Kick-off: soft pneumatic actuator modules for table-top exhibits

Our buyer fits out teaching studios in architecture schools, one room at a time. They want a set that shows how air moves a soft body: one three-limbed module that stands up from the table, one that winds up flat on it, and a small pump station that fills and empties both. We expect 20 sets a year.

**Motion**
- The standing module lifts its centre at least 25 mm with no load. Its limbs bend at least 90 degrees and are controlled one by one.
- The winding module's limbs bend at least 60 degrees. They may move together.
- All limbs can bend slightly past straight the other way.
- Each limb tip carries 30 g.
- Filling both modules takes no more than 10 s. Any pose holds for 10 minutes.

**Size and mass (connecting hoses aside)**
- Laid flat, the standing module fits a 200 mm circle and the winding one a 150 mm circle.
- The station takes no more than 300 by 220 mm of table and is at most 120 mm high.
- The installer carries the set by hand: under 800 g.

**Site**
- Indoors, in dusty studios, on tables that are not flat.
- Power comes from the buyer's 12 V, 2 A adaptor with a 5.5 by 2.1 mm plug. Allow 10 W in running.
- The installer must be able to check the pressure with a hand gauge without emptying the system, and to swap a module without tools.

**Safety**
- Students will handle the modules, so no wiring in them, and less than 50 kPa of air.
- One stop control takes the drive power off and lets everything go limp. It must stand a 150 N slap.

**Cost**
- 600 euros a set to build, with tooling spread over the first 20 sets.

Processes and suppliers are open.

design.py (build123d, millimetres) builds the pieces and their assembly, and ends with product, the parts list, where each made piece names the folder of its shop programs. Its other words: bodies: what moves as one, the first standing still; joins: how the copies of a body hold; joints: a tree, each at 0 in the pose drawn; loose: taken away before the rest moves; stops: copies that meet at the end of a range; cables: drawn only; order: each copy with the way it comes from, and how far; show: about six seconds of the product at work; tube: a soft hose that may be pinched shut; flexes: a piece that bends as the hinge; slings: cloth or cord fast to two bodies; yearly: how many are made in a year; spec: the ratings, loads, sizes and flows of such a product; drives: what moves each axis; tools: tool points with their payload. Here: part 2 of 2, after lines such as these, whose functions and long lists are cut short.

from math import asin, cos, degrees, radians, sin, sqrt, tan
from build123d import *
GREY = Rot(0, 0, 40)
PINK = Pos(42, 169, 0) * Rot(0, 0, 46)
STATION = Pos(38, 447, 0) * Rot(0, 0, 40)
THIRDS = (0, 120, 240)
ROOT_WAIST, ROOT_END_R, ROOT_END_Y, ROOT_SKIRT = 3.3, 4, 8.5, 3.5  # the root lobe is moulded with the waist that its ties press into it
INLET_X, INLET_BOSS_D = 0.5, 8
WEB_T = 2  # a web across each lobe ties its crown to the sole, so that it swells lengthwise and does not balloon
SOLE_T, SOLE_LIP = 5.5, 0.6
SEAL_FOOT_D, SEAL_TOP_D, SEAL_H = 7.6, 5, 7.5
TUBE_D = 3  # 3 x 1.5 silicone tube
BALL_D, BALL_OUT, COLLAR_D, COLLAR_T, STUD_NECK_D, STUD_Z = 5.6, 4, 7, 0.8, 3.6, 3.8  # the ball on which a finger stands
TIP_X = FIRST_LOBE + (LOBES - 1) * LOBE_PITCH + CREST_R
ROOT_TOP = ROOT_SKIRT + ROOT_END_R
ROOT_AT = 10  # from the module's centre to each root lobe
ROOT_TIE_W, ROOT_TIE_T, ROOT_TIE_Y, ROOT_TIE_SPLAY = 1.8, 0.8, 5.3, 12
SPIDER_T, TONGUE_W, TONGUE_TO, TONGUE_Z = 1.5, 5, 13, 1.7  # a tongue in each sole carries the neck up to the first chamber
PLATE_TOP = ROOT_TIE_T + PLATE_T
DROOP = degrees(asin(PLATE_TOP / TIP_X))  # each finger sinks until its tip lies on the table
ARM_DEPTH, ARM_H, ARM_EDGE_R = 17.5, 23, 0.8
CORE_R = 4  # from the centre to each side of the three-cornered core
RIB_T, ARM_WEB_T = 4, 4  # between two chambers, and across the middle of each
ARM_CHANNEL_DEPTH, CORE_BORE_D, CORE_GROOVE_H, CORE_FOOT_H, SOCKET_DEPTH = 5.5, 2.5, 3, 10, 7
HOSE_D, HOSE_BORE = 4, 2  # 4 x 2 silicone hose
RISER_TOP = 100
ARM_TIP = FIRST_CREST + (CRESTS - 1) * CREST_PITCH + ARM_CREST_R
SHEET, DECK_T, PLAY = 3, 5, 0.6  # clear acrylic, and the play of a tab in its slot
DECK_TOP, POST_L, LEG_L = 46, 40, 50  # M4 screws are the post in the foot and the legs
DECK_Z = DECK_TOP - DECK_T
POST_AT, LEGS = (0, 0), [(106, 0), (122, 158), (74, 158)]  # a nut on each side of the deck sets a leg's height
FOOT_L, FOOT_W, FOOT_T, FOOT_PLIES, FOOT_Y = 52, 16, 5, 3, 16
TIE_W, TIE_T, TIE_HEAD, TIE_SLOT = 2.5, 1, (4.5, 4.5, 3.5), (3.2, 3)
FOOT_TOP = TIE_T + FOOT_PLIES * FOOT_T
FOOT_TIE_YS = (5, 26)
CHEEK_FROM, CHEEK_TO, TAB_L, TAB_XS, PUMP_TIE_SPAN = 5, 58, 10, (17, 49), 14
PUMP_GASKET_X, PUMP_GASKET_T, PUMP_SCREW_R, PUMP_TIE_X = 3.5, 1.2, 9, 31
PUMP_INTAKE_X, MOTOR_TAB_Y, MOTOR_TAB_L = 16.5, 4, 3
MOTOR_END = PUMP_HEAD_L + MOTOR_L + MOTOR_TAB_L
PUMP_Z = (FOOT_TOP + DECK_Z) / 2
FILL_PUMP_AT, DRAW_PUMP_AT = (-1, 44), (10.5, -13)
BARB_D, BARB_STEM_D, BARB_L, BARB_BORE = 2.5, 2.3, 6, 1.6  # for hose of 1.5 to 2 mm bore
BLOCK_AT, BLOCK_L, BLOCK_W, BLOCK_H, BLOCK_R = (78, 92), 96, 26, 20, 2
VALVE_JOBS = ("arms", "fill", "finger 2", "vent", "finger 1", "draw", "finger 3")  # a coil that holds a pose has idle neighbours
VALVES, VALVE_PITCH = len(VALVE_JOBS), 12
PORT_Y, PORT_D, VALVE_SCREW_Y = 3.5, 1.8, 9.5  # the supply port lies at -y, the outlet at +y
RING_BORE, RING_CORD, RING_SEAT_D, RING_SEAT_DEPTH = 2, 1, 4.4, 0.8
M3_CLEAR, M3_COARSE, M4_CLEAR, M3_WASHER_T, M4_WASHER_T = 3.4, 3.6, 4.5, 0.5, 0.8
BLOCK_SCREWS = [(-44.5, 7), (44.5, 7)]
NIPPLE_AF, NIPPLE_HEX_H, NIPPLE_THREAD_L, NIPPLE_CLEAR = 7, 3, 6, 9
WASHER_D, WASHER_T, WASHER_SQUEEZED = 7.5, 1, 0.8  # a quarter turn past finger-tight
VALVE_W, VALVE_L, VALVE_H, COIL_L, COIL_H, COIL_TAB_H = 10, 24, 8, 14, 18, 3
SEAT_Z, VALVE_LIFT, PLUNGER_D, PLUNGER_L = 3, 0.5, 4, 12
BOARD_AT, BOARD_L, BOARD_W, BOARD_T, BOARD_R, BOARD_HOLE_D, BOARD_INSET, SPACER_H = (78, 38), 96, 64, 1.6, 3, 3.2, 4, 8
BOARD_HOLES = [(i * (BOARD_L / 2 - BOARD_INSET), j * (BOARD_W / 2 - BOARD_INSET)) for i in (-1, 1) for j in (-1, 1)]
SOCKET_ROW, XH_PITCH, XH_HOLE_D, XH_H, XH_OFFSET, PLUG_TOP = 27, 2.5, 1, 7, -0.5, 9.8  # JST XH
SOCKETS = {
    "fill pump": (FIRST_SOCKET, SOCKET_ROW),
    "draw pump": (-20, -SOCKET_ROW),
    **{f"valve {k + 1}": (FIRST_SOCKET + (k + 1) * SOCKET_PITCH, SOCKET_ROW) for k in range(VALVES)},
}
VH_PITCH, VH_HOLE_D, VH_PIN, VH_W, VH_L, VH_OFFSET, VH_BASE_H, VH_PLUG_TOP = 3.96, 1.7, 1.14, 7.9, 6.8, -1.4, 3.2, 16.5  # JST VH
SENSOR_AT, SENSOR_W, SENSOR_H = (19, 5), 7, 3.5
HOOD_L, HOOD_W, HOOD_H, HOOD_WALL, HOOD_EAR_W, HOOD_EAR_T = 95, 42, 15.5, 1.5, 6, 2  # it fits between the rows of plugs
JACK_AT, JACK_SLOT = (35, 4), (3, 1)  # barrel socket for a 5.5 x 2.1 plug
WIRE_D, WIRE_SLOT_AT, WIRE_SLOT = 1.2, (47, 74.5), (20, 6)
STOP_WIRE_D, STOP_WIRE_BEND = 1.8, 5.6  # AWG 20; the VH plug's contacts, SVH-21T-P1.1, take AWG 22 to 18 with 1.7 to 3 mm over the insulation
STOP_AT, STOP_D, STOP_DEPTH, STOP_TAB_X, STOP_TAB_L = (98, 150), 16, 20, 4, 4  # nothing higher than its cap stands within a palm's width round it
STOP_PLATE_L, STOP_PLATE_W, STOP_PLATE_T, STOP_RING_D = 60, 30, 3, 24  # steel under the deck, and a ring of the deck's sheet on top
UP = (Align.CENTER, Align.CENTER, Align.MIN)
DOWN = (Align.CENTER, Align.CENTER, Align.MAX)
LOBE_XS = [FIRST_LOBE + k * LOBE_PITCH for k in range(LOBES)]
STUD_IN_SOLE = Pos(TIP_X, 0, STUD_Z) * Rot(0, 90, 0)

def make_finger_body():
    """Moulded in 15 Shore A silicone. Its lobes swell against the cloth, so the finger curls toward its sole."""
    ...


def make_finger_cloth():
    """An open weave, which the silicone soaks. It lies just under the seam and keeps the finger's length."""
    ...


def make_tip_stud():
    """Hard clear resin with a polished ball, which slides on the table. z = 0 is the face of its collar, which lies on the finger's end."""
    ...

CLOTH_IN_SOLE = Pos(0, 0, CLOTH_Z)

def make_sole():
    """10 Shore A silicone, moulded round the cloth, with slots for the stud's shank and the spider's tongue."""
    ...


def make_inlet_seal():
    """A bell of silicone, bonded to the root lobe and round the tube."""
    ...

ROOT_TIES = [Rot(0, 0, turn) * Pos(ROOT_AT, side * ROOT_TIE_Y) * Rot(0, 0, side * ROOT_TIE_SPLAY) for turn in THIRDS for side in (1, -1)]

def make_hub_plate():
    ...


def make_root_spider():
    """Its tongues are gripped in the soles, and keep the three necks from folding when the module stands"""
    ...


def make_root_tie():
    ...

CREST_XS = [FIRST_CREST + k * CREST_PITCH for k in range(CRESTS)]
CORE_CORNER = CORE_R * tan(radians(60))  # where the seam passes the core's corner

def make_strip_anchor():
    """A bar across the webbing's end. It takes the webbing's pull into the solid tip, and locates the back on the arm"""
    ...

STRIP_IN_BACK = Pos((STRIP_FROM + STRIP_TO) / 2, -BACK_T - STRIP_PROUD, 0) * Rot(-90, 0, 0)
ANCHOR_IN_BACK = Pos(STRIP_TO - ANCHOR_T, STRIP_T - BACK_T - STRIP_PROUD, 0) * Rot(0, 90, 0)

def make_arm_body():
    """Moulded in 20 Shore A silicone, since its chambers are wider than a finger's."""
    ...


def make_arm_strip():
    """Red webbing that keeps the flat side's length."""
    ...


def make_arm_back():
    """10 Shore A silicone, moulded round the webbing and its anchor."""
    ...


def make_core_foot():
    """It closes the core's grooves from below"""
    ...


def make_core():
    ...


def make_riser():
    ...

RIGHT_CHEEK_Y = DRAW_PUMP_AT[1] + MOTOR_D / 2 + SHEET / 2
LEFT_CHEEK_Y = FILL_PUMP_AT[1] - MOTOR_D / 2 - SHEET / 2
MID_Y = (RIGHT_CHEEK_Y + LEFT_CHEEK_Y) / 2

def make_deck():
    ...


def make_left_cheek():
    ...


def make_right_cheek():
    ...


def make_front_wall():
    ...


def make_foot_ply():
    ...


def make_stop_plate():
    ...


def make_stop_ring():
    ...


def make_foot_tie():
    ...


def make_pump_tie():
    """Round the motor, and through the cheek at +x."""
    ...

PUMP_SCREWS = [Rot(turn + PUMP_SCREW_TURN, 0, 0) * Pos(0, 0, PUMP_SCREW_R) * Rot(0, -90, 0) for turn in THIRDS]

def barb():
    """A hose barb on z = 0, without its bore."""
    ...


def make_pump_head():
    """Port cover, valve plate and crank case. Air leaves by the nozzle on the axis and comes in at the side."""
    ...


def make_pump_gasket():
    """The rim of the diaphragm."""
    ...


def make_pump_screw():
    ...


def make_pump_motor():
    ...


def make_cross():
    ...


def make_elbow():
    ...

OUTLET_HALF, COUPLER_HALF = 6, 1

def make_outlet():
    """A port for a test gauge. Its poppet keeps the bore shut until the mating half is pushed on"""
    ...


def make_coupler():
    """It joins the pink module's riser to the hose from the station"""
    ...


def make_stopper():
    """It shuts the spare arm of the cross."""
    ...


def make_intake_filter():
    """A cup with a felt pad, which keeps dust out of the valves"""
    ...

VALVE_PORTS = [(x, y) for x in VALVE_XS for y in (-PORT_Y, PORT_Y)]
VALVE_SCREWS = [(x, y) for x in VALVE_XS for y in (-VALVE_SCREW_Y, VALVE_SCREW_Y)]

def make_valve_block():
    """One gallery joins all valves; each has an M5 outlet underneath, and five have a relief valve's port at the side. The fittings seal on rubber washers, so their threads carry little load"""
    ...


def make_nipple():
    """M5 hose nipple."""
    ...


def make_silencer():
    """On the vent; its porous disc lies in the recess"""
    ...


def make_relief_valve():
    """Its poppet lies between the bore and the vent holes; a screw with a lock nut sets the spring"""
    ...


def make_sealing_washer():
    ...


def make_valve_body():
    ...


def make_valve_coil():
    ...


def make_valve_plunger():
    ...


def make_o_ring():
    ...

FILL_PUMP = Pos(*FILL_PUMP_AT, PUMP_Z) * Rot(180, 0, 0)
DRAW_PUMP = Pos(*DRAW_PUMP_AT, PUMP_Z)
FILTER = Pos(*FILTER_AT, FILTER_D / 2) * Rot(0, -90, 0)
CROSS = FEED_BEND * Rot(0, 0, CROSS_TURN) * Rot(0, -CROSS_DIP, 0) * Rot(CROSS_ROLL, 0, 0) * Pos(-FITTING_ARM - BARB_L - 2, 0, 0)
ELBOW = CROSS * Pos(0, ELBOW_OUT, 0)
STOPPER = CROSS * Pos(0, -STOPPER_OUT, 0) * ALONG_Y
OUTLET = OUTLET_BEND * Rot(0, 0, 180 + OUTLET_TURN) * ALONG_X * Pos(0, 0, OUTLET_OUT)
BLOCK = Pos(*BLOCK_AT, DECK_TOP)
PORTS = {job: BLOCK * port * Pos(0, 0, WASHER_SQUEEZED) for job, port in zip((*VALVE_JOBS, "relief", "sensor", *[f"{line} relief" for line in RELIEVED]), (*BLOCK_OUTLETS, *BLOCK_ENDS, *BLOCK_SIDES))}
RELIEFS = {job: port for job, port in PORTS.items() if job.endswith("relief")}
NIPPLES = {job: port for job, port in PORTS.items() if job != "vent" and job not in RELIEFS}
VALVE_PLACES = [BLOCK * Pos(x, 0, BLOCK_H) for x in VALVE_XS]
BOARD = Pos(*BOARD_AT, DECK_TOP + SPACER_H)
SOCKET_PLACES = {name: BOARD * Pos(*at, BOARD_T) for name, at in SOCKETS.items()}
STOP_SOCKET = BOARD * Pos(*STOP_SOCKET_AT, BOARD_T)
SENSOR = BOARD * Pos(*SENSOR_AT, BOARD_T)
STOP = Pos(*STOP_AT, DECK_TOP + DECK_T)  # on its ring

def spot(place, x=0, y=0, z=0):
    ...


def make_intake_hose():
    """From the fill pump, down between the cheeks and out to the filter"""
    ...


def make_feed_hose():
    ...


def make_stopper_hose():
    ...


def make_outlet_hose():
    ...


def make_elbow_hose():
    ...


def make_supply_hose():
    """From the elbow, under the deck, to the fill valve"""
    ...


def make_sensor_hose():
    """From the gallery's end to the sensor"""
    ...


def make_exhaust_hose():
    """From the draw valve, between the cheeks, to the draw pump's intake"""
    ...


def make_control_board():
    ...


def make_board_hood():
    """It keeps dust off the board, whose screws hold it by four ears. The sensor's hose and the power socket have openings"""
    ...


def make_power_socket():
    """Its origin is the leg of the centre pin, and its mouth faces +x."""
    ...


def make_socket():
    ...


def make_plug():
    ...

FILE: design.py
def make_stop_socket():
    """Two square pins on a base, and the wall on which the plug latches."""
    with BuildPart() as socket:
        with Locations((0, VH_OFFSET)):
            Box(VH_W, VH_L, VH_BASE_H, align=UP)
        with Locations((0, VH_OFFSET + VH_L / 2)):
            Box(5.5, 1.7, 9.4, align=(Align.CENTER, Align.MIN, Align.MIN))
        with Locations((0, 0, -3.7)), GridLocations(VH_PITCH, 0, 2, 1):
            Box(VH_PIN, VH_PIN, 14.6, align=UP)
    return socket.part


def make_stop_plug():
    with BuildPart() as plug:
        with Locations((0, VH_OFFSET, VH_BASE_H)):
            Box(VH_W, VH_L, VH_PLUG_TOP - VH_BASE_H, align=UP)
        with Locations((0, VH_OFFSET + VH_L / 2, 9.6)):
            Box(4, 2.7, 1.2, align=(Align.CENTER, Align.MIN, Align.MIN))
            with Locations((0, 1.7, -3)):
                Box(4, 1, 9, align=(Align.CENTER, Align.MIN, Align.MIN))
        with GridLocations(VH_PITCH, 0, 2, 1):
            Box(VH_PIN - 0.04, VH_PIN - 0.04, 12, align=UP, mode=Mode.SUBTRACT)
            with Locations((0, 0, VH_PLUG_TOP)):
                Box(2.4, 2.4, 2, align=DOWN, mode=Mode.SUBTRACT)
    return plug.part


def make_pressure_sensor():
    with BuildPart() as sensor:
        Box(SENSOR_W, SENSOR_W, SENSOR_H, align=UP)
        with GridLocations(SENSOR_W + 1.5, 2.54, 2, 3):
            Box(1.5, 0.9, 0.4, align=UP)
        with Locations((0, 0, SENSOR_H)):
            add(barb())
            Cylinder(0.6, BARB_L, align=UP, mode=Mode.SUBTRACT)
    return sensor.part


def make_stop_switch():
    """For a 16 mm panel hole."""
    with BuildPart() as switch:
        Cylinder(STOP_D / 2 + 2, 3, align=UP)
        Cylinder(STOP_D / 2, STOP_DEPTH, align=DOWN)
        with Locations((STOP_TAB_X, 0, -STOP_DEPTH), (-STOP_TAB_X, 0, -STOP_DEPTH)):
            Box(0.5, 2.8, STOP_TAB_L, align=DOWN)
    return switch.part


def make_stop_cap():
    with BuildPart() as cap:
        with Locations((0, 0, 7)):
            Cylinder(12, 8, align=UP)
        fillet(cap.edges().filter_by(GeomType.CIRCLE).sort_by(Axis.Z)[-1], 4)
        with Locations((0, 0, 3)):
            Cylinder(5, 4, align=UP)
    return cap.part


# ---------------------------------------------------------------- standard parts


def pan_screw(d, length, head_d, head_h):
    with BuildPart() as screw:
        Cylinder(head_d / 2, head_h, align=UP)
        fillet(screw.edges().filter_by(GeomType.CIRCLE).sort_by(Axis.Z)[-1], head_h / 2)
        Cylinder(d / 2, length, align=DOWN)
        with Locations((0, 0, head_h)):
            Box(d, d / 4, head_h, mode=Mode.SUBTRACT)
            Box(d / 4, d, head_h, mode=Mode.SUBTRACT)
    return screw.part


def cap_screw(d, length, head_d, key):
    with BuildPart() as screw:
        Cylinder(head_d / 2, d, align=UP)
        Cylinder(d / 2, length, align=DOWN)
        with BuildSketch(Plane.XY.offset(d)):
            RegularPolygon(key / 2, 6, major_radius=False)
        extrude(amount=-0.55 * d, mode=Mode.SUBTRACT)
    return screw.part


def hex_screw(d, length, across, head_h):
    with BuildPart() as screw:
        with BuildSketch():
            RegularPolygon(across / 2, 6, major_radius=False)
        extrude(amount=head_h)
        Cylinder(d / 2, length, align=DOWN)
    return screw.part


def hex_nut(d, across, height):
    with BuildPart() as nut:
        with BuildSketch():
            RegularPolygon(across / 2, 6, major_radius=False)
            Circle(d / 2, mode=Mode.SUBTRACT)
        extrude(amount=height)
    return nut.part


def lock_nut(d, across, height, whole):
    """A nut with a nylon insert."""
    with BuildPart() as nut:
        add(hex_nut(d, across, height))
        Cylinder(0.47 * across, whole, align=UP)
        Cylinder(d / 2, whole, align=UP, mode=Mode.SUBTRACT)
    return nut.part


def plain_washer(bore, outside, thick):
    with BuildPart() as washer:
        with BuildSketch():
            Circle(outside / 2)
            Circle(bore / 2, mode=Mode.SUBTRACT)
        extrude(amount=thick)
    return washer.part


def make_spacer():
    with BuildPart() as spacer:
        with BuildSketch():
            Circle(3)
            Circle(BOARD_HOLE_D / 2, mode=Mode.SUBTRACT)
        extrude(amount=SPACER_H)
    return spacer.part


# ---------------------------------------------------------------- assembly

FINGERS = [GREY * Rot(0, 0, turn) * Pos(ROOT_AT, 0, PLATE_TOP) * Rot(0, DROOP, 0) for turn in THIRDS]
SPIDER_Z = spot(FINGERS[0], (TONGUE_TO - INLET_BOSS_D / 2) / 2, 0, TONGUE_Z).Z
SEALS = [finger * Pos(INLET_X, 0, SOLE_T + ROOT_TOP) for finger in FINGERS]
ARMS = [PINK * Rot(0, 0, turn) * Pos(0, CORE_R, ARM_H / 2) * Rot(180, 0, 0) for turn in THIRDS]
COUPLER = PINK * Pos(0, 0, RISER_TOP + COUPLER_HALF)
PUMPS = [STATION * FILL_PUMP, STATION * DRAW_PUMP]
UNDER_DECK = Pos(0, 0, DECK_Z) * Rot(180, 0, 0)
M3_SEATS = [Pos(*centre) * Pos(*at) * UNDER_DECK for centre, holes in ((BOARD_AT, BOARD_HOLES), (BLOCK_AT, BLOCK_SCREWS)) for at in holes]
M4_SEATS = [Pos(*at, -STOP_PLATE_T if at in LEGS[1:] else 0) * UNDER_DECK for at in (POST_AT, *LEGS)]  # two legs go through the steel plate
LEG_SEATS = [Pos(*at, DECK_TOP) for at in LEGS]

if __name__ == "__main__":
    sole, stud, cloth, body, seal, root_tie = make_sole(), make_tip_stud(), make_finger_cloth(), make_finger_body(), make_inlet_seal(), make_root_tie()
    arm_body, arm_back, arm_strip, anchor = make_arm_body(), make_arm_back(), make_arm_strip(), make_strip_anchor()
    ply, foot_tie, pump_tie = make_foot_ply(), make_foot_tie(), make_pump_tie()
    head, gasket, pump_screw, motor = make_pump_head(), make_pump_gasket(), make_pump_screw(), make_pump_motor()
    nipple, o_ring, valve, coil, plunger = make_nipple(), make_o_ring(), make_valve_body(), make_valve_coil(), make_valve_plunger()
    washer, spacer, socket, plug, relief = make_sealing_washer(), make_spacer(), make_socket(), make_plug(), make_relief_valve()
    leg, board_screw, block_screw, valve_screw = hex_screw(4, LEG_L, 7, 2.8), pan_screw(3, 25, 5.6, 2.4), pan_screw(3, 30, 5.6, 2.4), cap_screw(2, 12, 3.8, 1.5)
    thin_nut, leg_nut, nut = hex_nut(4, 7, 2.2), lock_nut(4, 7, 3.2, 5), lock_nut(3, 5.5, 2.4, 4)
    leg_washer, nut_washer = plain_washer(4.3, 9, M4_WASHER_T), plain_washer(3.2, 7, M3_WASHER_T)
    assembly = Compound(children=[
        STATION * Pos(0, 0, DECK_Z) * make_deck(),  # Deck-1
        STATION * Pos(0, LEFT_CHEEK_Y + SHEET / 2, PUMP_Z) * Rot(90, 0, 0) * make_left_cheek(),  # Left cheek-1
        STATION * Pos(0, RIGHT_CHEEK_Y + SHEET / 2, PUMP_Z) * Rot(90, 0, 0) * make_right_cheek(),  # Right cheek-1
        STATION * Pos(CHEEK_FROM, MID_Y, FOOT_TOP) * Rot(0, 0, 90) * Rot(90, 0, 0) * make_front_wall(),  # Front wall-1
        *[STATION * Pos(0, 0, TIE_T + k * FOOT_T) * ply for k in range(FOOT_PLIES)],  # Foot ply
        *[STATION * Pos(0, y, 0) * foot_tie for y in FOOT_TIE_YS],  # Foot tie
        *[STATION * Pos(*at, LEG_L) * leg for at in LEGS],  # Leg screw
        STATION * Pos(*POST_AT, DECK_TOP) * pan_screw(4, POST_L, 8, 3.1),  # Post screw-1
        *[STATION * at * leg_washer for at in (*M4_SEATS, *LEG_SEATS)],  # Leg washer
        *[STATION * at * Pos(0, 0, M4_WASHER_T) * thin_nut for at in LEG_SEATS],  # Levelling nut
        *[STATION * at * Pos(0, 0, M4_WASHER_T) * leg_nut for at in M4_SEATS],  # Leg nut
        *[pump * head for pump in PUMPS],  # Pump head
        *[pump * gasket for pump in PUMPS],  # Pump gasket
        *[pump * at * pump_screw for pump in PUMPS for at in PUMP_SCREWS],  # Pump screw
        *[pump * motor for pump in PUMPS],  # Pump motor
        *[STATION * Pos(x + PUMP_TIE_X, y, PUMP_Z) * Rot(0, 0, turn) * pump_tie for (x, y), turn in ((FILL_PUMP_AT, -90), (DRAW_PUMP_AT, 90))],  # Pump tie
        STATION * CROSS * make_cross(),  # Cross-1
        STATION * ELBOW * make_elbow(),  # Elbow-1
        STATION * STOPPER * make_stopper(),  # Stopper-1
        STATION * OUTLET * make_outlet(),  # Outlet-1
        STATION * FILTER * make_intake_filter(),  # Intake filter-1
        STATION * make_intake_hose(),  # Intake hose-1
        STATION * make_feed_hose(),  # Feed hose-1
        STATION * make_stopper_hose(),  # Stopper hose-1
        STATION * make_outlet_hose(),  # Outlet hose-1
        STATION * make_elbow_hose(),  # Elbow hose-1
        STATION * make_supply_hose(),  # Supply hose-1
        STATION * make_sensor_hose(),  # Sensor hose-1
        STATION * make_exhaust_hose(),  # Exhaust hose-1
        STATION * BLOCK * make_valve_block(),  # Valve block-1
        *[STATION * at * nipple for at in NIPPLES.values()],  # Nipple
        STATION * PORTS["vent"] * make_silencer(),  # Silencer-1
        *[STATION * at * relief for at in RELIEFS.values()],  # Relief valve
        *[STATION * at * Pos(0, 0, -WASHER_SQUEEZED / 2) * washer for at in PORTS.values()],  # Sealing washer
        *[STATION * BLOCK * Pos(*at, BLOCK_H - RING_SEAT_DEPTH / 2) * o_ring for at in VALVE_PORTS],  # O-ring
        *[STATION * at * valve for at in VALVE_PLACES],  # Valve body
        *[STATION * at * Pos(0, 0, VALVE_H) * coil for at in VALVE_PLACES],  # Valve coil
        *[STATION * at * Pos(0, PORT_Y, SEAT_Z + VALVE_LIFT) * plunger for at in VALVE_PLACES],  # Valve plunger
        *[STATION * BLOCK * Pos(*at, BLOCK_H + VALVE_H) * valve_screw for at in VALVE_SCREWS],  # Valve screw
        *[STATION * BLOCK * Pos(*at, BLOCK_H) * block_screw for at in BLOCK_SCREWS],  # Block screw
        STATION * BOARD * make_control_board(),  # Control board-1
        *[STATION * BOARD * Pos(*at, -SPACER_H) * spacer for at in BOARD_HOLES],  # Spacer
        STATION * BOARD * Pos(0, 0, BOARD_T) * make_board_hood(),  # Board hood-1
        *[STATION * BOARD * Pos(*at, BOARD_T + HOOD_EAR_T) * board_screw for at in BOARD_HOLES],  # Board screw
        *[STATION * at * nut_washer for at in M3_SEATS],  # Washer
        *[STATION * at * Pos(0, 0, M3_WASHER_T) * nut for at in M3_SEATS],  # Nut
        *[STATION * at * socket for at in SOCKET_PLACES.values()],  # Socket
        *[STATION * at * plug for at in SOCKET_PLACES.values()],  # Plug
        STATION * STOP_SOCKET * make_stop_socket(),  # Stop socket-1
        STATION * STOP_SOCKET * make_stop_plug(),  # Stop plug-1
        STATION * BOARD * Pos(*JACK_AT, BOARD_T) * make_power_socket(),  # Power socket-1
        STATION * SENSOR * make_pressure_sensor(),  # Pressure sensor-1
        STATION * STOP * make_stop_switch(),  # Stop switch-1
        STATION * STOP * make_stop_cap(),  # Stop cap-1
        STATION * Pos(*STOP_AT, DECK_TOP) * make_stop_ring(),  # Stop ring-1
        STATION * Pos(*STOP_AT, DECK_Z - STOP_PLATE_T) * make_stop_plate(),  # Stop plate-1
        STATION * Pos(*STOP_AT, DECK_Z - STOP_PLATE_T) * Rot(180, 0, 0) * hex_nut(STOP_D, 19, 3),  # Stop nut-1
        GREY * Pos(0, 0, ROOT_TIE_T) * make_hub_plate(),  # Hub plate-1
        GREY * Pos(0, 0, SPIDER_Z) * make_root_spider(),  # Root spider-1
        *[finger * sole for finger in FINGERS],  # Sole
        *[finger * STUD_IN_SOLE * stud for finger in FINGERS],  # Tip stud
        *[finger * CLOTH_IN_SOLE * cloth for finger in FINGERS],  # Finger cloth
        *[finger * Pos(0, 0, SOLE_T) * body for finger in FINGERS],  # Finger body
        *[at * seal for at in SEALS],  # Inlet seal
        *[GREY * Pos(0, 0, PLATE_TOP) * at * root_tie for at in ROOT_TIES],  # Root tie
        PINK * make_core_foot(),  # Core foot-1
        PINK * Pos(0, 0, CORE_FOOT_H) * make_core(),  # Core-1
        PINK * Pos(0, 0, ARM_H - SOCKET_DEPTH) * make_riser(),  # Riser-1
        COUPLER * make_coupler(),  # Coupler-1
        *[arm * arm_body for arm in ARMS],  # Arm body
        *[arm * arm_back for arm in ARMS],  # Arm back
        *[arm * STRIP_IN_BACK * arm_strip for arm in ARMS],  # Arm strip
        *[arm * ANCHOR_IN_BACK * anchor for arm in ARMS],  # Strip anchor
    ])

# ---------------------------------------------------------------- product

# Rated pressure is 30 kPa and full pressure 38. Each relief valve is set on a gauge to hold 40 at the fill pump's flow, before it goes into the block.
# The webbed chambers stay stable to about 51 kPa, which is more than the pump makes.
FULL_BAR, RELIEF_KPA = 0.38, 40
FINGER_CURL, ARM_CURL = [-10, 110], [-10, 75]  # from light suction to full pressure, with no load
THREE = (1, 2, 3)
FINGER_BEND_X, ARM_BEND_X = (ROOT_WAIST + TIP_X) / 2, (CORE_CORNER + ARM_TIP) / 2
UPWARD, DOWNWARD = [0, 0, 1], [0, 0, -1]


def at(place, x=0, y=0, z=0):
    return [round(v, 3) for v in spot(place, x, y, z)]


def way(place, x=0, y=0, z=0):
    return [round(v, 5) for v in spot(place, x, y, z) - spot(place)]


def copies(name, count):
    return [f"{name}-{k + 1}" for k in range(count)]


def made(material, finish):
    return {"material": material, "finish": finish}


def bought(name, material, finish, grams, **more):
    return {"bought": name, "material": material, "finish": finish, "grams": grams, **more}


def put(names, side=None, travel=30, **more):
    return {"put": [names] if isinstance(names, str) else names, **({"from": side, "travel": travel} if side else {}), **more}


def cable(d, finish, points):
    """Points are (body, place) or (body, place, direction); where none is given, the cable heads from the point before to the point after."""
    places = [Vector(point[1]) for point in points]
    through = []
    for k, point in enumerate(points):
        heading = Vector(point[2]) if len(point) > 2 else (places[k + 1] - places[k]).normalized() + (places[k] - places[k - 1]).normalized()
        through.append([point[0], [round(v, 2) for v in places[k]], [round(v, 3) for v in heading.normalized()]])
    return {"d": d, "finish": finish, "through": through}


def arch(start, end):
    """A half circle over two places, as points with their directions."""
    start, end = Vector(start), Vector(end)
    return [(start, UPWARD), ((start + end) / 2 + Vector(0, 0, (end - start).length / 2), end - start), (end, DOWNWARD)]


def rise(curl):
    """How high the grey hub stands on its three studs."""
    ball = FINGERS[0] * Pos(FINGER_BEND_X, 0, SOLE_T) * Rot(0, curl, 0) * Pos(TIP_X + BALL_OUT - FINGER_BEND_X, 0, STUD_Z - SOLE_T)
    return max(round(BALL_D / 2 - ball.position.Z, 1), 0)


# Each grey tube arches over, comes down behind the hub, passes under the second finger and runs round the table to its valve.
TUBE_ARCHES = [((9.5, 8.5, 70), (-4, 26, 70)), ((-13, 5, 66), (-15, 28, 66)), ((14.5, -5, 71), (8, 20, 71))]  # where each half circle begins and ends
TUBE_LANES = (1, 2, 0)  # side by side on the table, counted from the hub outward
TUBE_RUN = [(-11, -34), (-7, -62), (-3, -92), (-1, -118), (0, -148), (-34, -182), (-96, -150), (-120, -30), (-134, 180), (-165, 420), (-150, 575), (-85, 650), (-32, 653)]


def air_tube(k):
    """It is bonded into its finger's inlet, and pushed over its nipple's barb."""
    lane = TUBE_LANES[k] * (TUBE_D + 0.5)
    low, under = TUBE_D / 2, GREY * Rot(0, 0, THIRDS[1]) * Pos(ROOT_AT + 6.5 + lane, 0, 0)
    nipple, corners = STATION * NIPPLES[f"finger {k + 1}"], [Vector(p) for p in TUBE_RUN]
    points = [("grey hub", at(SEALS[k], z=-2), way(SEALS[k], z=1)), ("grey hub", at(SEALS[k], z=SEAL_H + 2), way(SEALS[k], z=1))]
    points += [("grey hub", *point) for point in arch(*TUBE_ARCHES[k])]
    points += [("grey hub", at(under, 0, -29, 14), DOWNWARD), ("grey hub", at(under, 0, -16, low), way(under, y=1)), ("grey hub", at(under, 0, 7, low), way(under, x=-0.2, y=1))]
    for i, corner in enumerate(corners):
        heading = (corners[min(i + 1, len(corners) - 1)] - corners[max(i - 1, 0)]).normalized()
        aside = Vector(heading.Y, -heading.X) * lane
        points.append(("grey hub" if i == 0 else "station", corner + aside + Vector(0, 0, low), heading))
    foot = Vector(spot(nipple).X, spot(nipple).Y, low)
    across = Vector(way(STATION, y=1))
    points += [("station", at(STATION, STOP_AT[0] + TUBE_D - lane, LEGS[-1][1], low), -across), ("station", foot + across * 18, -across)]
    points += [("station", foot + Vector(0, 0, 20), UPWARD), ("station", at(nipple, z=NIPPLE_HEX_H + 1), UPWARD)]
    return cable(TUBE_D, "clear", points)


def pink_hose():
    """From its valve, along the table, to the riser"""
    nipple, top = NIPPLES["arms"], spot(COUPLER, z=COUPLER_HALF + 1)
    foot = spot(nipple)
    return cable(HOSE_D, "clear", [
        ("station", at(STATION * nipple, z=NIPPLE_HEX_H + 1), DOWNWARD),
        ("station", at(STATION, foot.X, foot.Y, 22), DOWNWARD),
        ("station", at(STATION, foot.X - 20, foot.Y, HOSE_D / 2), way(STATION, x=-1)),
        ("station", (-66, 450, HOSE_D / 2), (0, -1, 0)),
        ("station", (36, 262, HOSE_D / 2), (0.25, -1, 0)),
        ("pink hub", top + Vector(1.5, 44, -40), (0, -0.1, 1)),
        ("pink hub", top + Vector(0.7, 20, 26), (0, -1, 0)),
        ("pink hub", top, DOWNWARD),
    ])


def plug_top(socket, pole, rise=0):
    """Where a wire leaves its plug, or so much higher."""
    if socket == "stop":
        return spot(STOP_SOCKET, pole * VH_PITCH / 2, 0, VH_PLUG_TOP + rise)
    return spot(SOCKET_PLACES[socket], pole * XH_PITCH / 2, 0, PLUG_TOP + rise)


def lead(socket, pole, finish, *points, d=WIRE_D):
    """One wire from its plug, through points on the station, each with its direction."""
    route = [(plug_top(socket, pole, -2), UPWARD), *points]
    return cable(d, finish, [("station", at(STATION, *place), way(STATION, *heading)) for place, heading in route])


def through_deck(socket, pole, y=WIRE_SLOT_AT[1]):
    top = plug_top(socket, pole, 3)
    return [*arch(top, (top.X, y, top.Z)), ((top.X, y, DECK_Z - 3), DOWNWARD)]


def leads():
    """Two to each valve and pump and to the stop button."""
    wires = []
    for pole, finish in ((-1, "red plastic"), (1, "black plastic")):
        for k, valve_place in enumerate(VALVE_PLACES):
            tab = spot(valve_place, pole * XH_PITCH / 2, -PORT_Y, VALVE_H + COIL_H + COIL_TAB_H)
            wires.append(lead(f"valve {k + 1}", pole, finish, (plug_top(f"valve {k + 1}", pole, 3), UPWARD), (tab + Vector(0, -11, 11), (0, 1, 0)), (tab, DOWNWARD)))
        tab = spot(STOP, pole * STOP_TAB_X, 0, -STOP_DEPTH - STOP_TAB_L)
        round_nipples = Vector(BLOCK_AT[0] - BLOCK_L / 2 + pole * STOP_WIRE_D, BLOCK_AT[1] + PORT_Y, PUMP_Z)
        wires.append(lead("stop", pole, "yellow plastic", *through_deck("stop", pole, spot(STOP_SOCKET).Y + 2 * STOP_WIRE_BEND), (round_nipples, (0, 1, 0)),
                          (tab + Vector(-14, -14 - pole * STOP_WIRE_D, -4), (1, 0.7, -0.4)), (tab + Vector(-4, -5, -6.5), (0.8, 1, 0)), (tab, UPWARD), d=STOP_WIRE_D))
        tab = spot(FILL_PUMP, MOTOR_END, pole * MOTOR_TAB_Y)
        wires.append(lead("fill pump", pole, "red plastic", *through_deck("fill pump", pole), (tab + Vector(9, 8, 3 * pole), (0, -1, 0)), (tab, (-1, 0, 0))))
        tab = spot(DRAW_PUMP, MOTOR_END - 1, -pole * MOTOR_TAB_Y, 1)
        top = plug_top("draw pump", pole, 3)
        wires.append(lead("draw pump", pole, "red plastic", *arch(top, (tab.X, tab.Y, top.Z)), (tab, DOWNWARD)))
    return wires


SILICONE, ACRYLIC = "silicone", "acrylic"
PUMP = "miniature diaphragm air pump 24 mm, 6 V 0.4 A, 1.2 l/min, 50 kPa"
VALVE = "solenoid valve 2/2 normally open, manifold mount, 50 kPa, 6 V 0.5 W, 100% duty"
STOP_BUTTON = "latching mushroom stop button 16 mm, 1 NC, 5 A"
MADE = {
    "Finger body": made(SILICONE, "#9fb0b3 rubber"),
    "Finger cloth": made("fabric", "black fabric"),
    "Sole": made(SILICONE, "#747b7a rubber"),
    "Tip stud": made("resin", "clear"),
    "Inlet seal": made(SILICONE, "#b9c0bd rubber"),
    "Hub plate": made(ACRYLIC, "clear"),
    "Root spider": made("PC", "clear"),
    "Arm body": made(SILICONE, "#e4d2d3 rubber"),
    "Arm back": made(SILICONE, "#dfbcbb rubber"),
    "Arm strip": made("fabric", "#873a47 fabric"),
    "Strip anchor": made("PC", "clear"),
    "Core": made(SILICONE, "#d59dab rubber"),
    "Core foot": made(SILICONE, "#d59dab rubber"),
    **{name: made(ACRYLIC, "clear") for name in ("Deck", "Left cheek", "Right cheek", "Front wall", "Foot ply", "Stop ring")},
    "Stop plate": made("mild steel S235", "zinc steel"),
    "Board hood": made("resin", "clear"),
    "Valve block": made("acetal (POM)", "white plastic"),
    "Control board": made("FR4", "green plastic"),
}
HOSES = ("Intake hose", "Feed hose", "Stopper hose", "Outlet hose", "Elbow hose", "Supply hose", "Sensor hose", "Exhaust hose", "Riser")
BOARD_PARTS = [*copies("Socket", len(SOCKETS)), "Stop socket-1", "Power socket-1", "Pressure sensor-1"]
NIPPLE_OF = dict(zip(NIPPLES, copies("Nipple", len(NIPPLES))))
FITTING_OF = {**NIPPLE_OF, "vent": "Silencer-1", **dict(zip(RELIEFS, copies("Relief valve", len(RELIEFS))))}
M5_MALE = [{"male": True, "d": 5, "pitch": 0.8, "from": [0, 0, 0], "to": [0, 0, -NIPPLE_THREAD_L]}]
HOSE_ENDS = {
    "Intake hose-1": ("Intake filter-1", "Pump head-1"),
    "Feed hose-1": ("Cross-1", "Pump head-1"),
    "Stopper hose-1": ("Cross-1", "Stopper-1"),
    "Outlet hose-1": ("Cross-1", "Outlet-1"),
    "Elbow hose-1": ("Cross-1", "Elbow-1"),
    "Supply hose-1": ("Elbow-1", NIPPLE_OF["fill"]),
    "Sensor hose-1": (NIPPLE_OF["sensor"], "Pressure sensor-1"),
    "Exhaust hose-1": (NIPPLE_OF["draw"], "Pump head-2"),
}


def pump_parts(i):
    return [f"Pump head-{i}", f"Pump gasket-{i}", f"Pump motor-{i}", *[f"Pump screw-{3 * i - k}" for k in range(3)]]


def pose(grey=None, pink=None):
    move = {}
    if grey is not None:
        move.update({f"finger {i}": grey for i in THREE}, stand=rise(grey))
    if pink is not None:
        move.update({f"arm {i}": pink for i in THREE})
    return move


def valves(*jobs, shut):
    return {f"valve {VALVE_JOBS.index(job) + 1}": VALVE_LIFT * shut for job in jobs}


FINGER_VALVES = [f"finger {i}" for i in THREE]

product = {
    "name": "Soft pneumatic actuator modules with pump station",
    "yearly": 20,
    "pieces": {
        **{name: {"folder": name.lower().replace(" ", "_"), **piece} for name, piece in MADE.items()},
        **{name: {"bought": "silicone hose 4 x 2, cut to length", "material": SILICONE, "finish": "clear", "tube": HOSE_D} for name in HOSES},
        "Root tie": bought("nylon cable tie 100 x 1.8", "PA6", "black plastic", 0.1),
        "Foot tie": bought("nylon cable tie 150 x 2.5, black", "PA6", "black plastic", 0.3),
        "Pump tie": bought("nylon cable tie 150 x 2.5, natural", "PA6", "#e6e6dc plastic", 0.3),
        "Pump head": bought(PUMP, "ABS", "#dcdccf plastic", 10),
        "Pump gasket": bought(PUMP, "rubber EPDM", "black rubber", 1),
        "Pump screw": bought(PUMP, "mild steel S235", "zinc steel", 0.05),
        "Pump motor": bought(PUMP, "steel DC01", "zinc steel", 28),
        "Cross": bought("barbed cross for 2 mm hose", "PP", "black plastic", 0.7),
        "Elbow": bought("barbed elbow for 2 mm hose", "PP", "black plastic", 0.4),
        "Outlet": bought("self-sealing quick coupling, valved insert, barbed for 2 mm hose", "PP", "black plastic", 0.4),
        "Coupler": bought("barbed hose joiner for 2 mm hose", "PP", "clear", 0.1),
        "Stopper": bought("barbed stopper for 2 mm hose", "PP", "black plastic", 0.3),
        "Relief valve": bought(f"adjustable relief valve M5, 20 to 70 kPa, set to {RELIEF_KPA} kPa", "aluminium 6061-T6", "aluminium", 2.5, threads=M5_MALE),
        "Silencer": bought("flat exhaust silencer M5", "brass C360", "brass", 1.3, threads=M5_MALE),
        "Intake filter": bought("miniature air intake filter, barbed", "PP", "white plastic", 0.4),
        "Nipple": bought("hose nipple M5", "brass C360", "nickel", 1.6, threads=M5_MALE),
        "Sealing washer": bought("sealing washer 5 x 7.5 x 1, NBR", "rubber NBR", "black rubber", 0.03),
        "Valve body": bought(VALVE, "PBT-GF30", "#dcdccf plastic", 3),
        "Valve coil": bought(VALVE, "steel DC01", "zinc steel", 11),
        "Valve plunger": bought(VALVE, "stainless steel 430", "stainless steel", 1),
        "Socket": bought("JST XH header B2B-XH-A, 3 A", "PA6", "white plastic", 0.3),
        "Plug": bought("JST XH plug XHP-2 with crimp contacts, 3 A", "PA6", "white plastic", 0.2),
        "Stop socket": bought("JST VH header B2P-VH, 10 A", "PA6", "white plastic", 0.5),
        "Stop plug": bought("JST VH plug VHR-2N with crimp contacts, 10 A", "PA6", "white plastic", 0.6),
        "Power socket": bought("DC barrel socket 5.5 x 2.1, 12 V 2.5 A", "PBT-GF30", "black plastic", 1.3),
        "Pressure sensor": bought("gauge pressure sensor XGZP6859D, -100 to 100 kPa, I2C", "PPS-GF40", "black plastic", 0.4),
        "Stop switch": bought(STOP_BUTTON, "PA6", "black plastic", 8, threads=[{"male": True, "d": STOP_D, "pitch": 1, "from": [0, 0, 0], "to": [0, 0, -STOP_DEPTH]}]),
        "Stop cap": bought(STOP_BUTTON, "PA6", "red plastic", 3),
        "Stop nut": bought("panel nut M16 x 1", "PA6", "black plastic", 0.5, threads=[{"male": False, "d": STOP_D, "pitch": 1, "from": [0, 0, 0], "to": [0, 0, 3]}]),
        "Spacer": bought("nylon spacer 6 x 3.2 x 8", "PA6", "white plastic", 0.15),
        "O-ring": {"bought": "ORING 2x1"},
        "Post screw": {"bought": f"ISO7045 M4x{POST_L}"},
        "Leg screw": {"bought": f"ISO4017 M4x{LEG_L}"},
        "Leg washer": {"bought": "ISO7089 M4"},
        "Levelling nut": {"bought": "ISO4035 M4"},
        "Leg nut": {"bought": "ISO10511 M4"},
        "Board screw": {"bought": "ISO7045 M3x25"},
        "Block screw": {"bought": "ISO7045 M3x30"},
        "Valve screw": {"bought": "ISO4762 M2x12"},
        "Washer": {"bought": "ISO7089 M3"},
        "Nut": {"bought": "ISO10511 M3"},
    },
    "bodies": {
        "station": [],
        "grey hub": ["Hub plate-1", "Root spider-1", *copies("Root tie", 6), *copies("Inlet seal", 3)],
        **{f"finger tip {i}": [f"Tip stud-{i}"] for i in THREE},
        "pink hub": ["Core foot-1", "Core-1", "Riser-1", "Coupler-1"],
        **{f"arm tip {i}": [f"Strip anchor-{i}"] for i in THREE},
        **{f"plunger {k + 1}": [f"Valve plunger-{k + 1}"] for k in range(VALVES)},
    },
    # Silicone is glued with silicone adhesive, webbing with cyanoacrylate, and acrylic, once annealed, with solvent cement on the shoulders of its tabs.
    "joins": [
        *[[f"{a}-{i}", f"{b}-{i}", how] for i in THREE for a, b, how in (
            ("Sole", "Finger cloth", "overmould"), ("Finger body", "Sole", "glue"), ("Sole", "Tip stud", "snap"), ("Finger body", "Tip stud", "snap"), ("Finger body", "Inlet seal", "glue"),
            ("Arm back", "Arm strip", "overmould"), ("Arm back", "Arm body", "glue"),
            ("Arm strip", "Strip anchor", "glue"), ("Arm back", "Strip anchor", "overmould"), ("Arm body", "Strip anchor", "press"))],
        *[[f"Root tie-{k + 1}", other, "tie"] for k in range(6) for other in ("Hub plate-1", f"Finger body-{k // 2 + 1}")],
        *[["Root spider-1", f"Sole-{i}", "press"] for i in THREE],
        ["Core-1", "Core foot-1", "glue"],
        *[[f"{name}-{i}", core, "glue"] for i in THREE for name in ("Arm body", "Arm back") for core in ("Core-1", "Core foot-1")],
        *[[f"Arm back-{i}", f"Arm body-{i % 3 + 1}", "glue"] for i in THREE],
        ["Riser-1", "Core-1", "glue"],
        ["Riser-1", "Coupler-1", "press"],
        *[[name, "Deck-1", "glue"] for name in ("Left cheek-1", "Right cheek-1", "Front wall-1")],
        *[[name, "Front wall-1", "glue"] for name in ("Left cheek-1", "Right cheek-1")],
        *[[tie, other, "tie"] for tie in copies("Foot tie", 2) for other in ("Front wall-1", *copies("Foot ply", FOOT_PLIES))],
        *[[f"Pump tie-{i}", other, "tie"] for i, cheek in ((1, "Left cheek-1"), (2, "Right cheek-1")) for other in (cheek, f"Pump motor-{i}")],
        *[[name, end, "press"] for name, ends in HOSE_ENDS.items() for end in ends],
        *[[name, "Control board-1", "solder"] for name in BOARD_PARTS],
        *[[f"Plug-{k + 1}", f"Socket-{k + 1}", "press"] for k in range(len(SOCKETS))],
        ["Stop plug-1", "Stop socket-1", "press"],
    ],
    "joints": [
        {"name": "stand", "type": "slide", "on": "station", "moves": "grey hub", "at": at(GREY), "axis": UPWARD, "range": [0, 40], "loose": True},
        {"name": "lift", "type": "slide", "on": "station", "moves": "pink hub", "at": at(PINK), "axis": UPWARD, "range": [0, 40], "loose": True},
        *[{"name": f"finger {i}", "type": "hinge", "on": "grey hub", "moves": f"finger tip {i}",
           "at": at(finger, FINGER_BEND_X, 0, SOLE_T), "axis": way(finger, y=1), "range": FINGER_CURL, "flexes": f"Finger body-{i}"} for i, finger in zip(THREE, FINGERS)],
        *[{"name": f"arm {i}", "type": "hinge", "on": "pink hub", "moves": f"arm tip {i}",
           "at": at(arm, ARM_BEND_X, ARM_CHANNEL_DEPTH / 2), "axis": UPWARD, "range": ARM_CURL, "flexes": f"Arm body-{i}"} for i, arm in zip(THREE, ARMS)],
        *[{"name": f"valve {k + 1}", "type": "slide", "on": "station", "moves": f"plunger {k + 1}",
           "at": at(STATION * place, 0, PORT_Y, SEAT_Z), "axis": DOWNWARD, "range": [0, VALVE_LIFT]} for k, place in enumerate(VALVE_PLACES)],
    ],
    "stops": [{"joint": f"valve {k + 1}", "at": end, "between": [f"Valve plunger-{k + 1}", f"Valve body-{k + 1}"]} for k in range(VALVES) for end in (0, VALVE_LIFT)],
    "slings": [
        *[[f"{name}-{i}", "grey hub", f"finger tip {i}"] for i in THREE for name in ("Finger cloth", "Sole")],
        *[[f"{name}-{i}", "pink hub", f"arm tip {i}"] for i in THREE for name in ("Arm strip", "Arm back")],
    ],
    # The drive is the air in the chambers. Torques hold for a straight finger or arm, at rated and at full pressure, and fall to nothing at full curl.
    # With its payload at the tip, a finger curls to about 65 degrees at full pressure, and an arm to about 60.
    # The pump sets the speed: 62 cm3 of air fill both modules in about 7 s, and either alone takes less.
    "drives": [
        *[{"joint": f"finger {i}", "by": [f"Sole-{i}", f"Finger body-{i}"], "rated": 0.02, "peak": 0.025, "speed": 20} for i in THREE],
        *[{"joint": f"arm {i}", "by": [f"Arm back-{i}", f"Arm body-{i}"], "rated": 0.038, "peak": 0.048, "speed": 15} for i in THREE],
        *[{"joint": f"valve {k + 1}", "by": [f"Valve body-{k + 1}", f"Valve plunger-{k + 1}"], "rated": 0.4, "peak": 0.7, "speed": 100} for k in range(VALVES)],
    ],
    "tools": [
        *[{"on": f"Tip stud-{i}", "at": at(finger * STUD_IN_SOLE, z=BALL_OUT), "payload_kg": 0.03} for i, finger in zip(THREE, FINGERS)],
        *[{"on": f"Strip anchor-{i}", "at": at(arm, ARM_TIP), "payload_kg": 0.03} for i, arm in zip(THREE, ARMS)],
    ],

    # Air: the fill pump feeds the cross, and through the fill valve the gallery, with the relief valve at one end and the sensor at the other.
    # Each grey finger and the pink module has a valve, which shuts to hold it. The vent valve opens the gallery to the room.
    # The feed line and the four limb lines each have a relief valve of their own, which works while their valves are shut.
    # To fill, vent and draw valves shut. To suck, vent and fill valves shut, so that no air leaks in through the idle pump.
    # Rails: 12 V 2 A from a plug-in adaptor, by the board's jack and a 2 A fuse, to the Nano, and through the stop button to the converter;
    #   6 V 3 A from the converter to two pumps (0.4 A, 1.2 A at stall, one at a time) and seven valves (0.083 A each, for as long as they hold);
    #   5 V 0.1 A from the Nano to the pressure sensor, which it reads by I2C.
    # Each pump and valve has a low-side MOSFET with a flyback diode, a keyed XH plug and two AWG 24 wires. The stop button has yellow AWG 20 wires and a larger VH plug.
    # The stop button cuts the 6 V rail: the pumps stand, all valves fall open, and the modules empty through the vent.
    # The first four cables are air tubes, which bend as the modules move
    "cables": [*[air_tube(k) for k in range(3)], pink_hose(), *leads()],
    "order": [
        {"group": "frame", "steps": [
            put("Deck-1"),
            put(copies("Leg washer", 7)[4:], UPWARD),
            *[step for k in THREE for step in (
                {"group": f"leg {k}", "steps": [put(f"Leg screw-{k}"), put(f"Levelling nut-{k}", DOWNWARD, LEG_L)]},
                put(f"@leg {k}", UPWARD, LEG_L))],
            put("Post screw-1", UPWARD, LEG_L),
            put("Stop plate-1", DOWNWARD, LEG_L),
            *[put(copies(name, 4), DOWNWARD, LEG_L) for name in ("Leg washer", "Leg nut")],
            put(["Left cheek-1", "Right cheek-1"], DOWNWARD),
            put("Front wall-1", DOWNWARD),
            *[put(f"Foot ply-{k}", DOWNWARD) for k in range(FOOT_PLIES, 0, -1)],
            put(copies("Foot tie", 2), in_place="tied"),
        ]},
        put("@frame"),
        put(pump_parts(1), way(STATION, y=1)),
        put(pump_parts(2), way(STATION, y=-1)),
        put(copies("Pump tie", 2), in_place="tied"),
        {"group": "valves", "steps": [
            put("Valve block-1"),
            *[put(name, way(STATION * port, z=1)) for k, (job, port) in enumerate(PORTS.items()) for name in (f"Sealing washer-{k + 1}", FITTING_OF[job])],
            put(copies("O-ring", 2 * VALVES), UPWARD),
            *[put([f"Valve {part}-{k + 1}" for part in ("body", "coil", "plunger")], UPWARD) for k in range(VALVES)],
            put(copies("Valve screw", 2 * VALVES), UPWARD),
        ]},
        put("@valves", UPWARD),
        put(copies("Block screw", 2), UPWARD),
        {"group": "board", "steps": [put("Control board-1"), put(BOARD_PARTS, UPWARD)]},
        put(copies("Spacer", 4), UPWARD),
        put("@board", UPWARD),
        put("Board hood-1", UPWARD),
        put(copies("Board screw", 4), UPWARD),
        *[put(copies(name, 6), DOWNWARD, 20) for name in ("Washer", "Nut")],
        put("Stop ring-1", UPWARD),
        put(["Stop switch-1", "Stop cap-1"], UPWARD),
        put("Stop nut-1", DOWNWARD),
        put([*copies("Plug", len(SOCKETS)), "Stop plug-1"], UPWARD),
        {"group": "branch", "steps": [
            put("Cross-1"),
            *[put(name, way(STATION * CROSS, y=-1)) for name in ("Stopper hose-1", "Stopper-1")],
            *[put(name, way(STATION * CROSS, y=1)) for name in ("Elbow hose-1", "Elbow-1")],
            put("Outlet hose-1", way(STATION * CROSS, x=-1)),
            put("Outlet-1", way(STATION * OUTLET, z=1)),
        ]},
        put("Feed hose-1", way(STATION, x=-1)),
        put("@branch", way(STATION * CROSS, x=-1)),
        put(["Intake hose-1", "Supply hose-1", "Sensor hose-1", "Exhaust hose-1"], in_place="threaded"),  # bent into place and pushed onto their barbs
        put("Intake filter-1", way(STATION, x=1)),
        *[{"group": f"finger {i}", "steps": [
            put(f"Finger cloth-{i}"),
            put(f"Sole-{i}", in_place="poured"),
            *[put(f"{name}-{i}", way(finger, z=1)) for name in ("Finger body", "Inlet seal")],
            put(f"Tip stud-{i}", way(finger, x=1)),
        ]} for i, finger in zip(THREE, FINGERS)],
        {"group": "grey", "steps": [
            put("Root spider-1"),
            *[put(f"@finger {i}", way(finger, x=1)) for i, finger in zip(THREE, FINGERS)],
            put("Hub plate-1", DOWNWARD),
            put(copies("Root tie", 6), in_place="tied"),
        ]},
        put("@grey", UPWARD),
        *[{"group": f"arm {i}", "steps": [
            put(f"Arm strip-{i}"),
            put(f"Strip anchor-{i}", way(arm, y=1)),
            put(f"Arm back-{i}", in_place="poured"),
            put(f"Arm body-{i}", way(arm, y=1)),
        ]} for i, arm in zip(THREE, ARMS)],
        {"group": "pink", "steps": [put("Core foot-1"), put("Core-1", UPWARD), *[put(f"@arm {i}", UPWARD) for i in THREE], put("Riser-1", UPWARD), put("Coupler-1", UPWARD)]},
        put("@pink", UPWARD),
    ],
    "show": [
        {"move": valves("vent", "draw", shut=True), "seconds": 0.2},
        *[{"move": pose(*curls), "seconds": 0.5, "steady": True} for curls in ((25, 20), (50, 40), (70, 60), (90, ARM_CURL[1]))],
        {"move": {**valves(*FINGER_VALVES, "fill", shut=True), **valves("draw", shut=False)}, "seconds": 0.2},
        {"move": pose(pink=ARM_CURL[0]), "seconds": 1.7},
        {"move": {**valves("arms", shut=True), **valves(*FINGER_VALVES, "fill", "vent", shut=False)}, "seconds": 0.2},
        *[{"move": pose(curl), "seconds": 0.4, "steady": True} for curl in (70, 50, 25, 0)],
        {"move": valves("arms", shut=False), "seconds": 0.1},
        {"move": pose(pink=0), "seconds": 0.4},
    ],
    "spec": {
        "grams": 650,
        "volts": 12,
        "watts": 10,
        "loads": [
            *[{"in": name, "bar": FULL_BAR} for name in ("Finger body-1", "Arm body-1", "Valve block-1")],
            {"on": "Stop cap-1", "newtons": 150, "way": DOWNWARD},
        ],
        "flows": [
            *[{"of": "air", "bar": FULL_BAR, "in": at(seal, z=-3), "out": at(finger, LOBE_XS[-1] - WEB_T, 0, SOLE_T + 6), "bore": 1.5} for seal, finger in zip(SEALS, FINGERS)],
            *[{"of": "air", "bar": FULL_BAR, "in": at(COUPLER, z=BARB_L), "out": at(arm, CREST_XS[-1] - ARM_WEB_T, 8), "bore": 1.5} for arm in ARMS],
            *[{"of": "air", "bar": FULL_BAR, "in": at(PUMPS[0], -1), "out": at(STATION * PORTS[job], z=1 if job == "vent" else NIPPLE_HEX_H + BARB_L - 1),
               "open": valves(job, shut=False), "shut": valves(job, shut=True), "bore": 1} for job in VALVE_JOBS if job != "fill"],
            {"of": "air", "bar": FULL_BAR, "in": at(PUMPS[0], -1), "out": at(STATION * PORTS["sensor"], z=NIPPLE_HEX_H),
             "open": valves("fill", shut=False), "shut": valves("fill", shut=True), "bore": 1},
        ],
    },
}
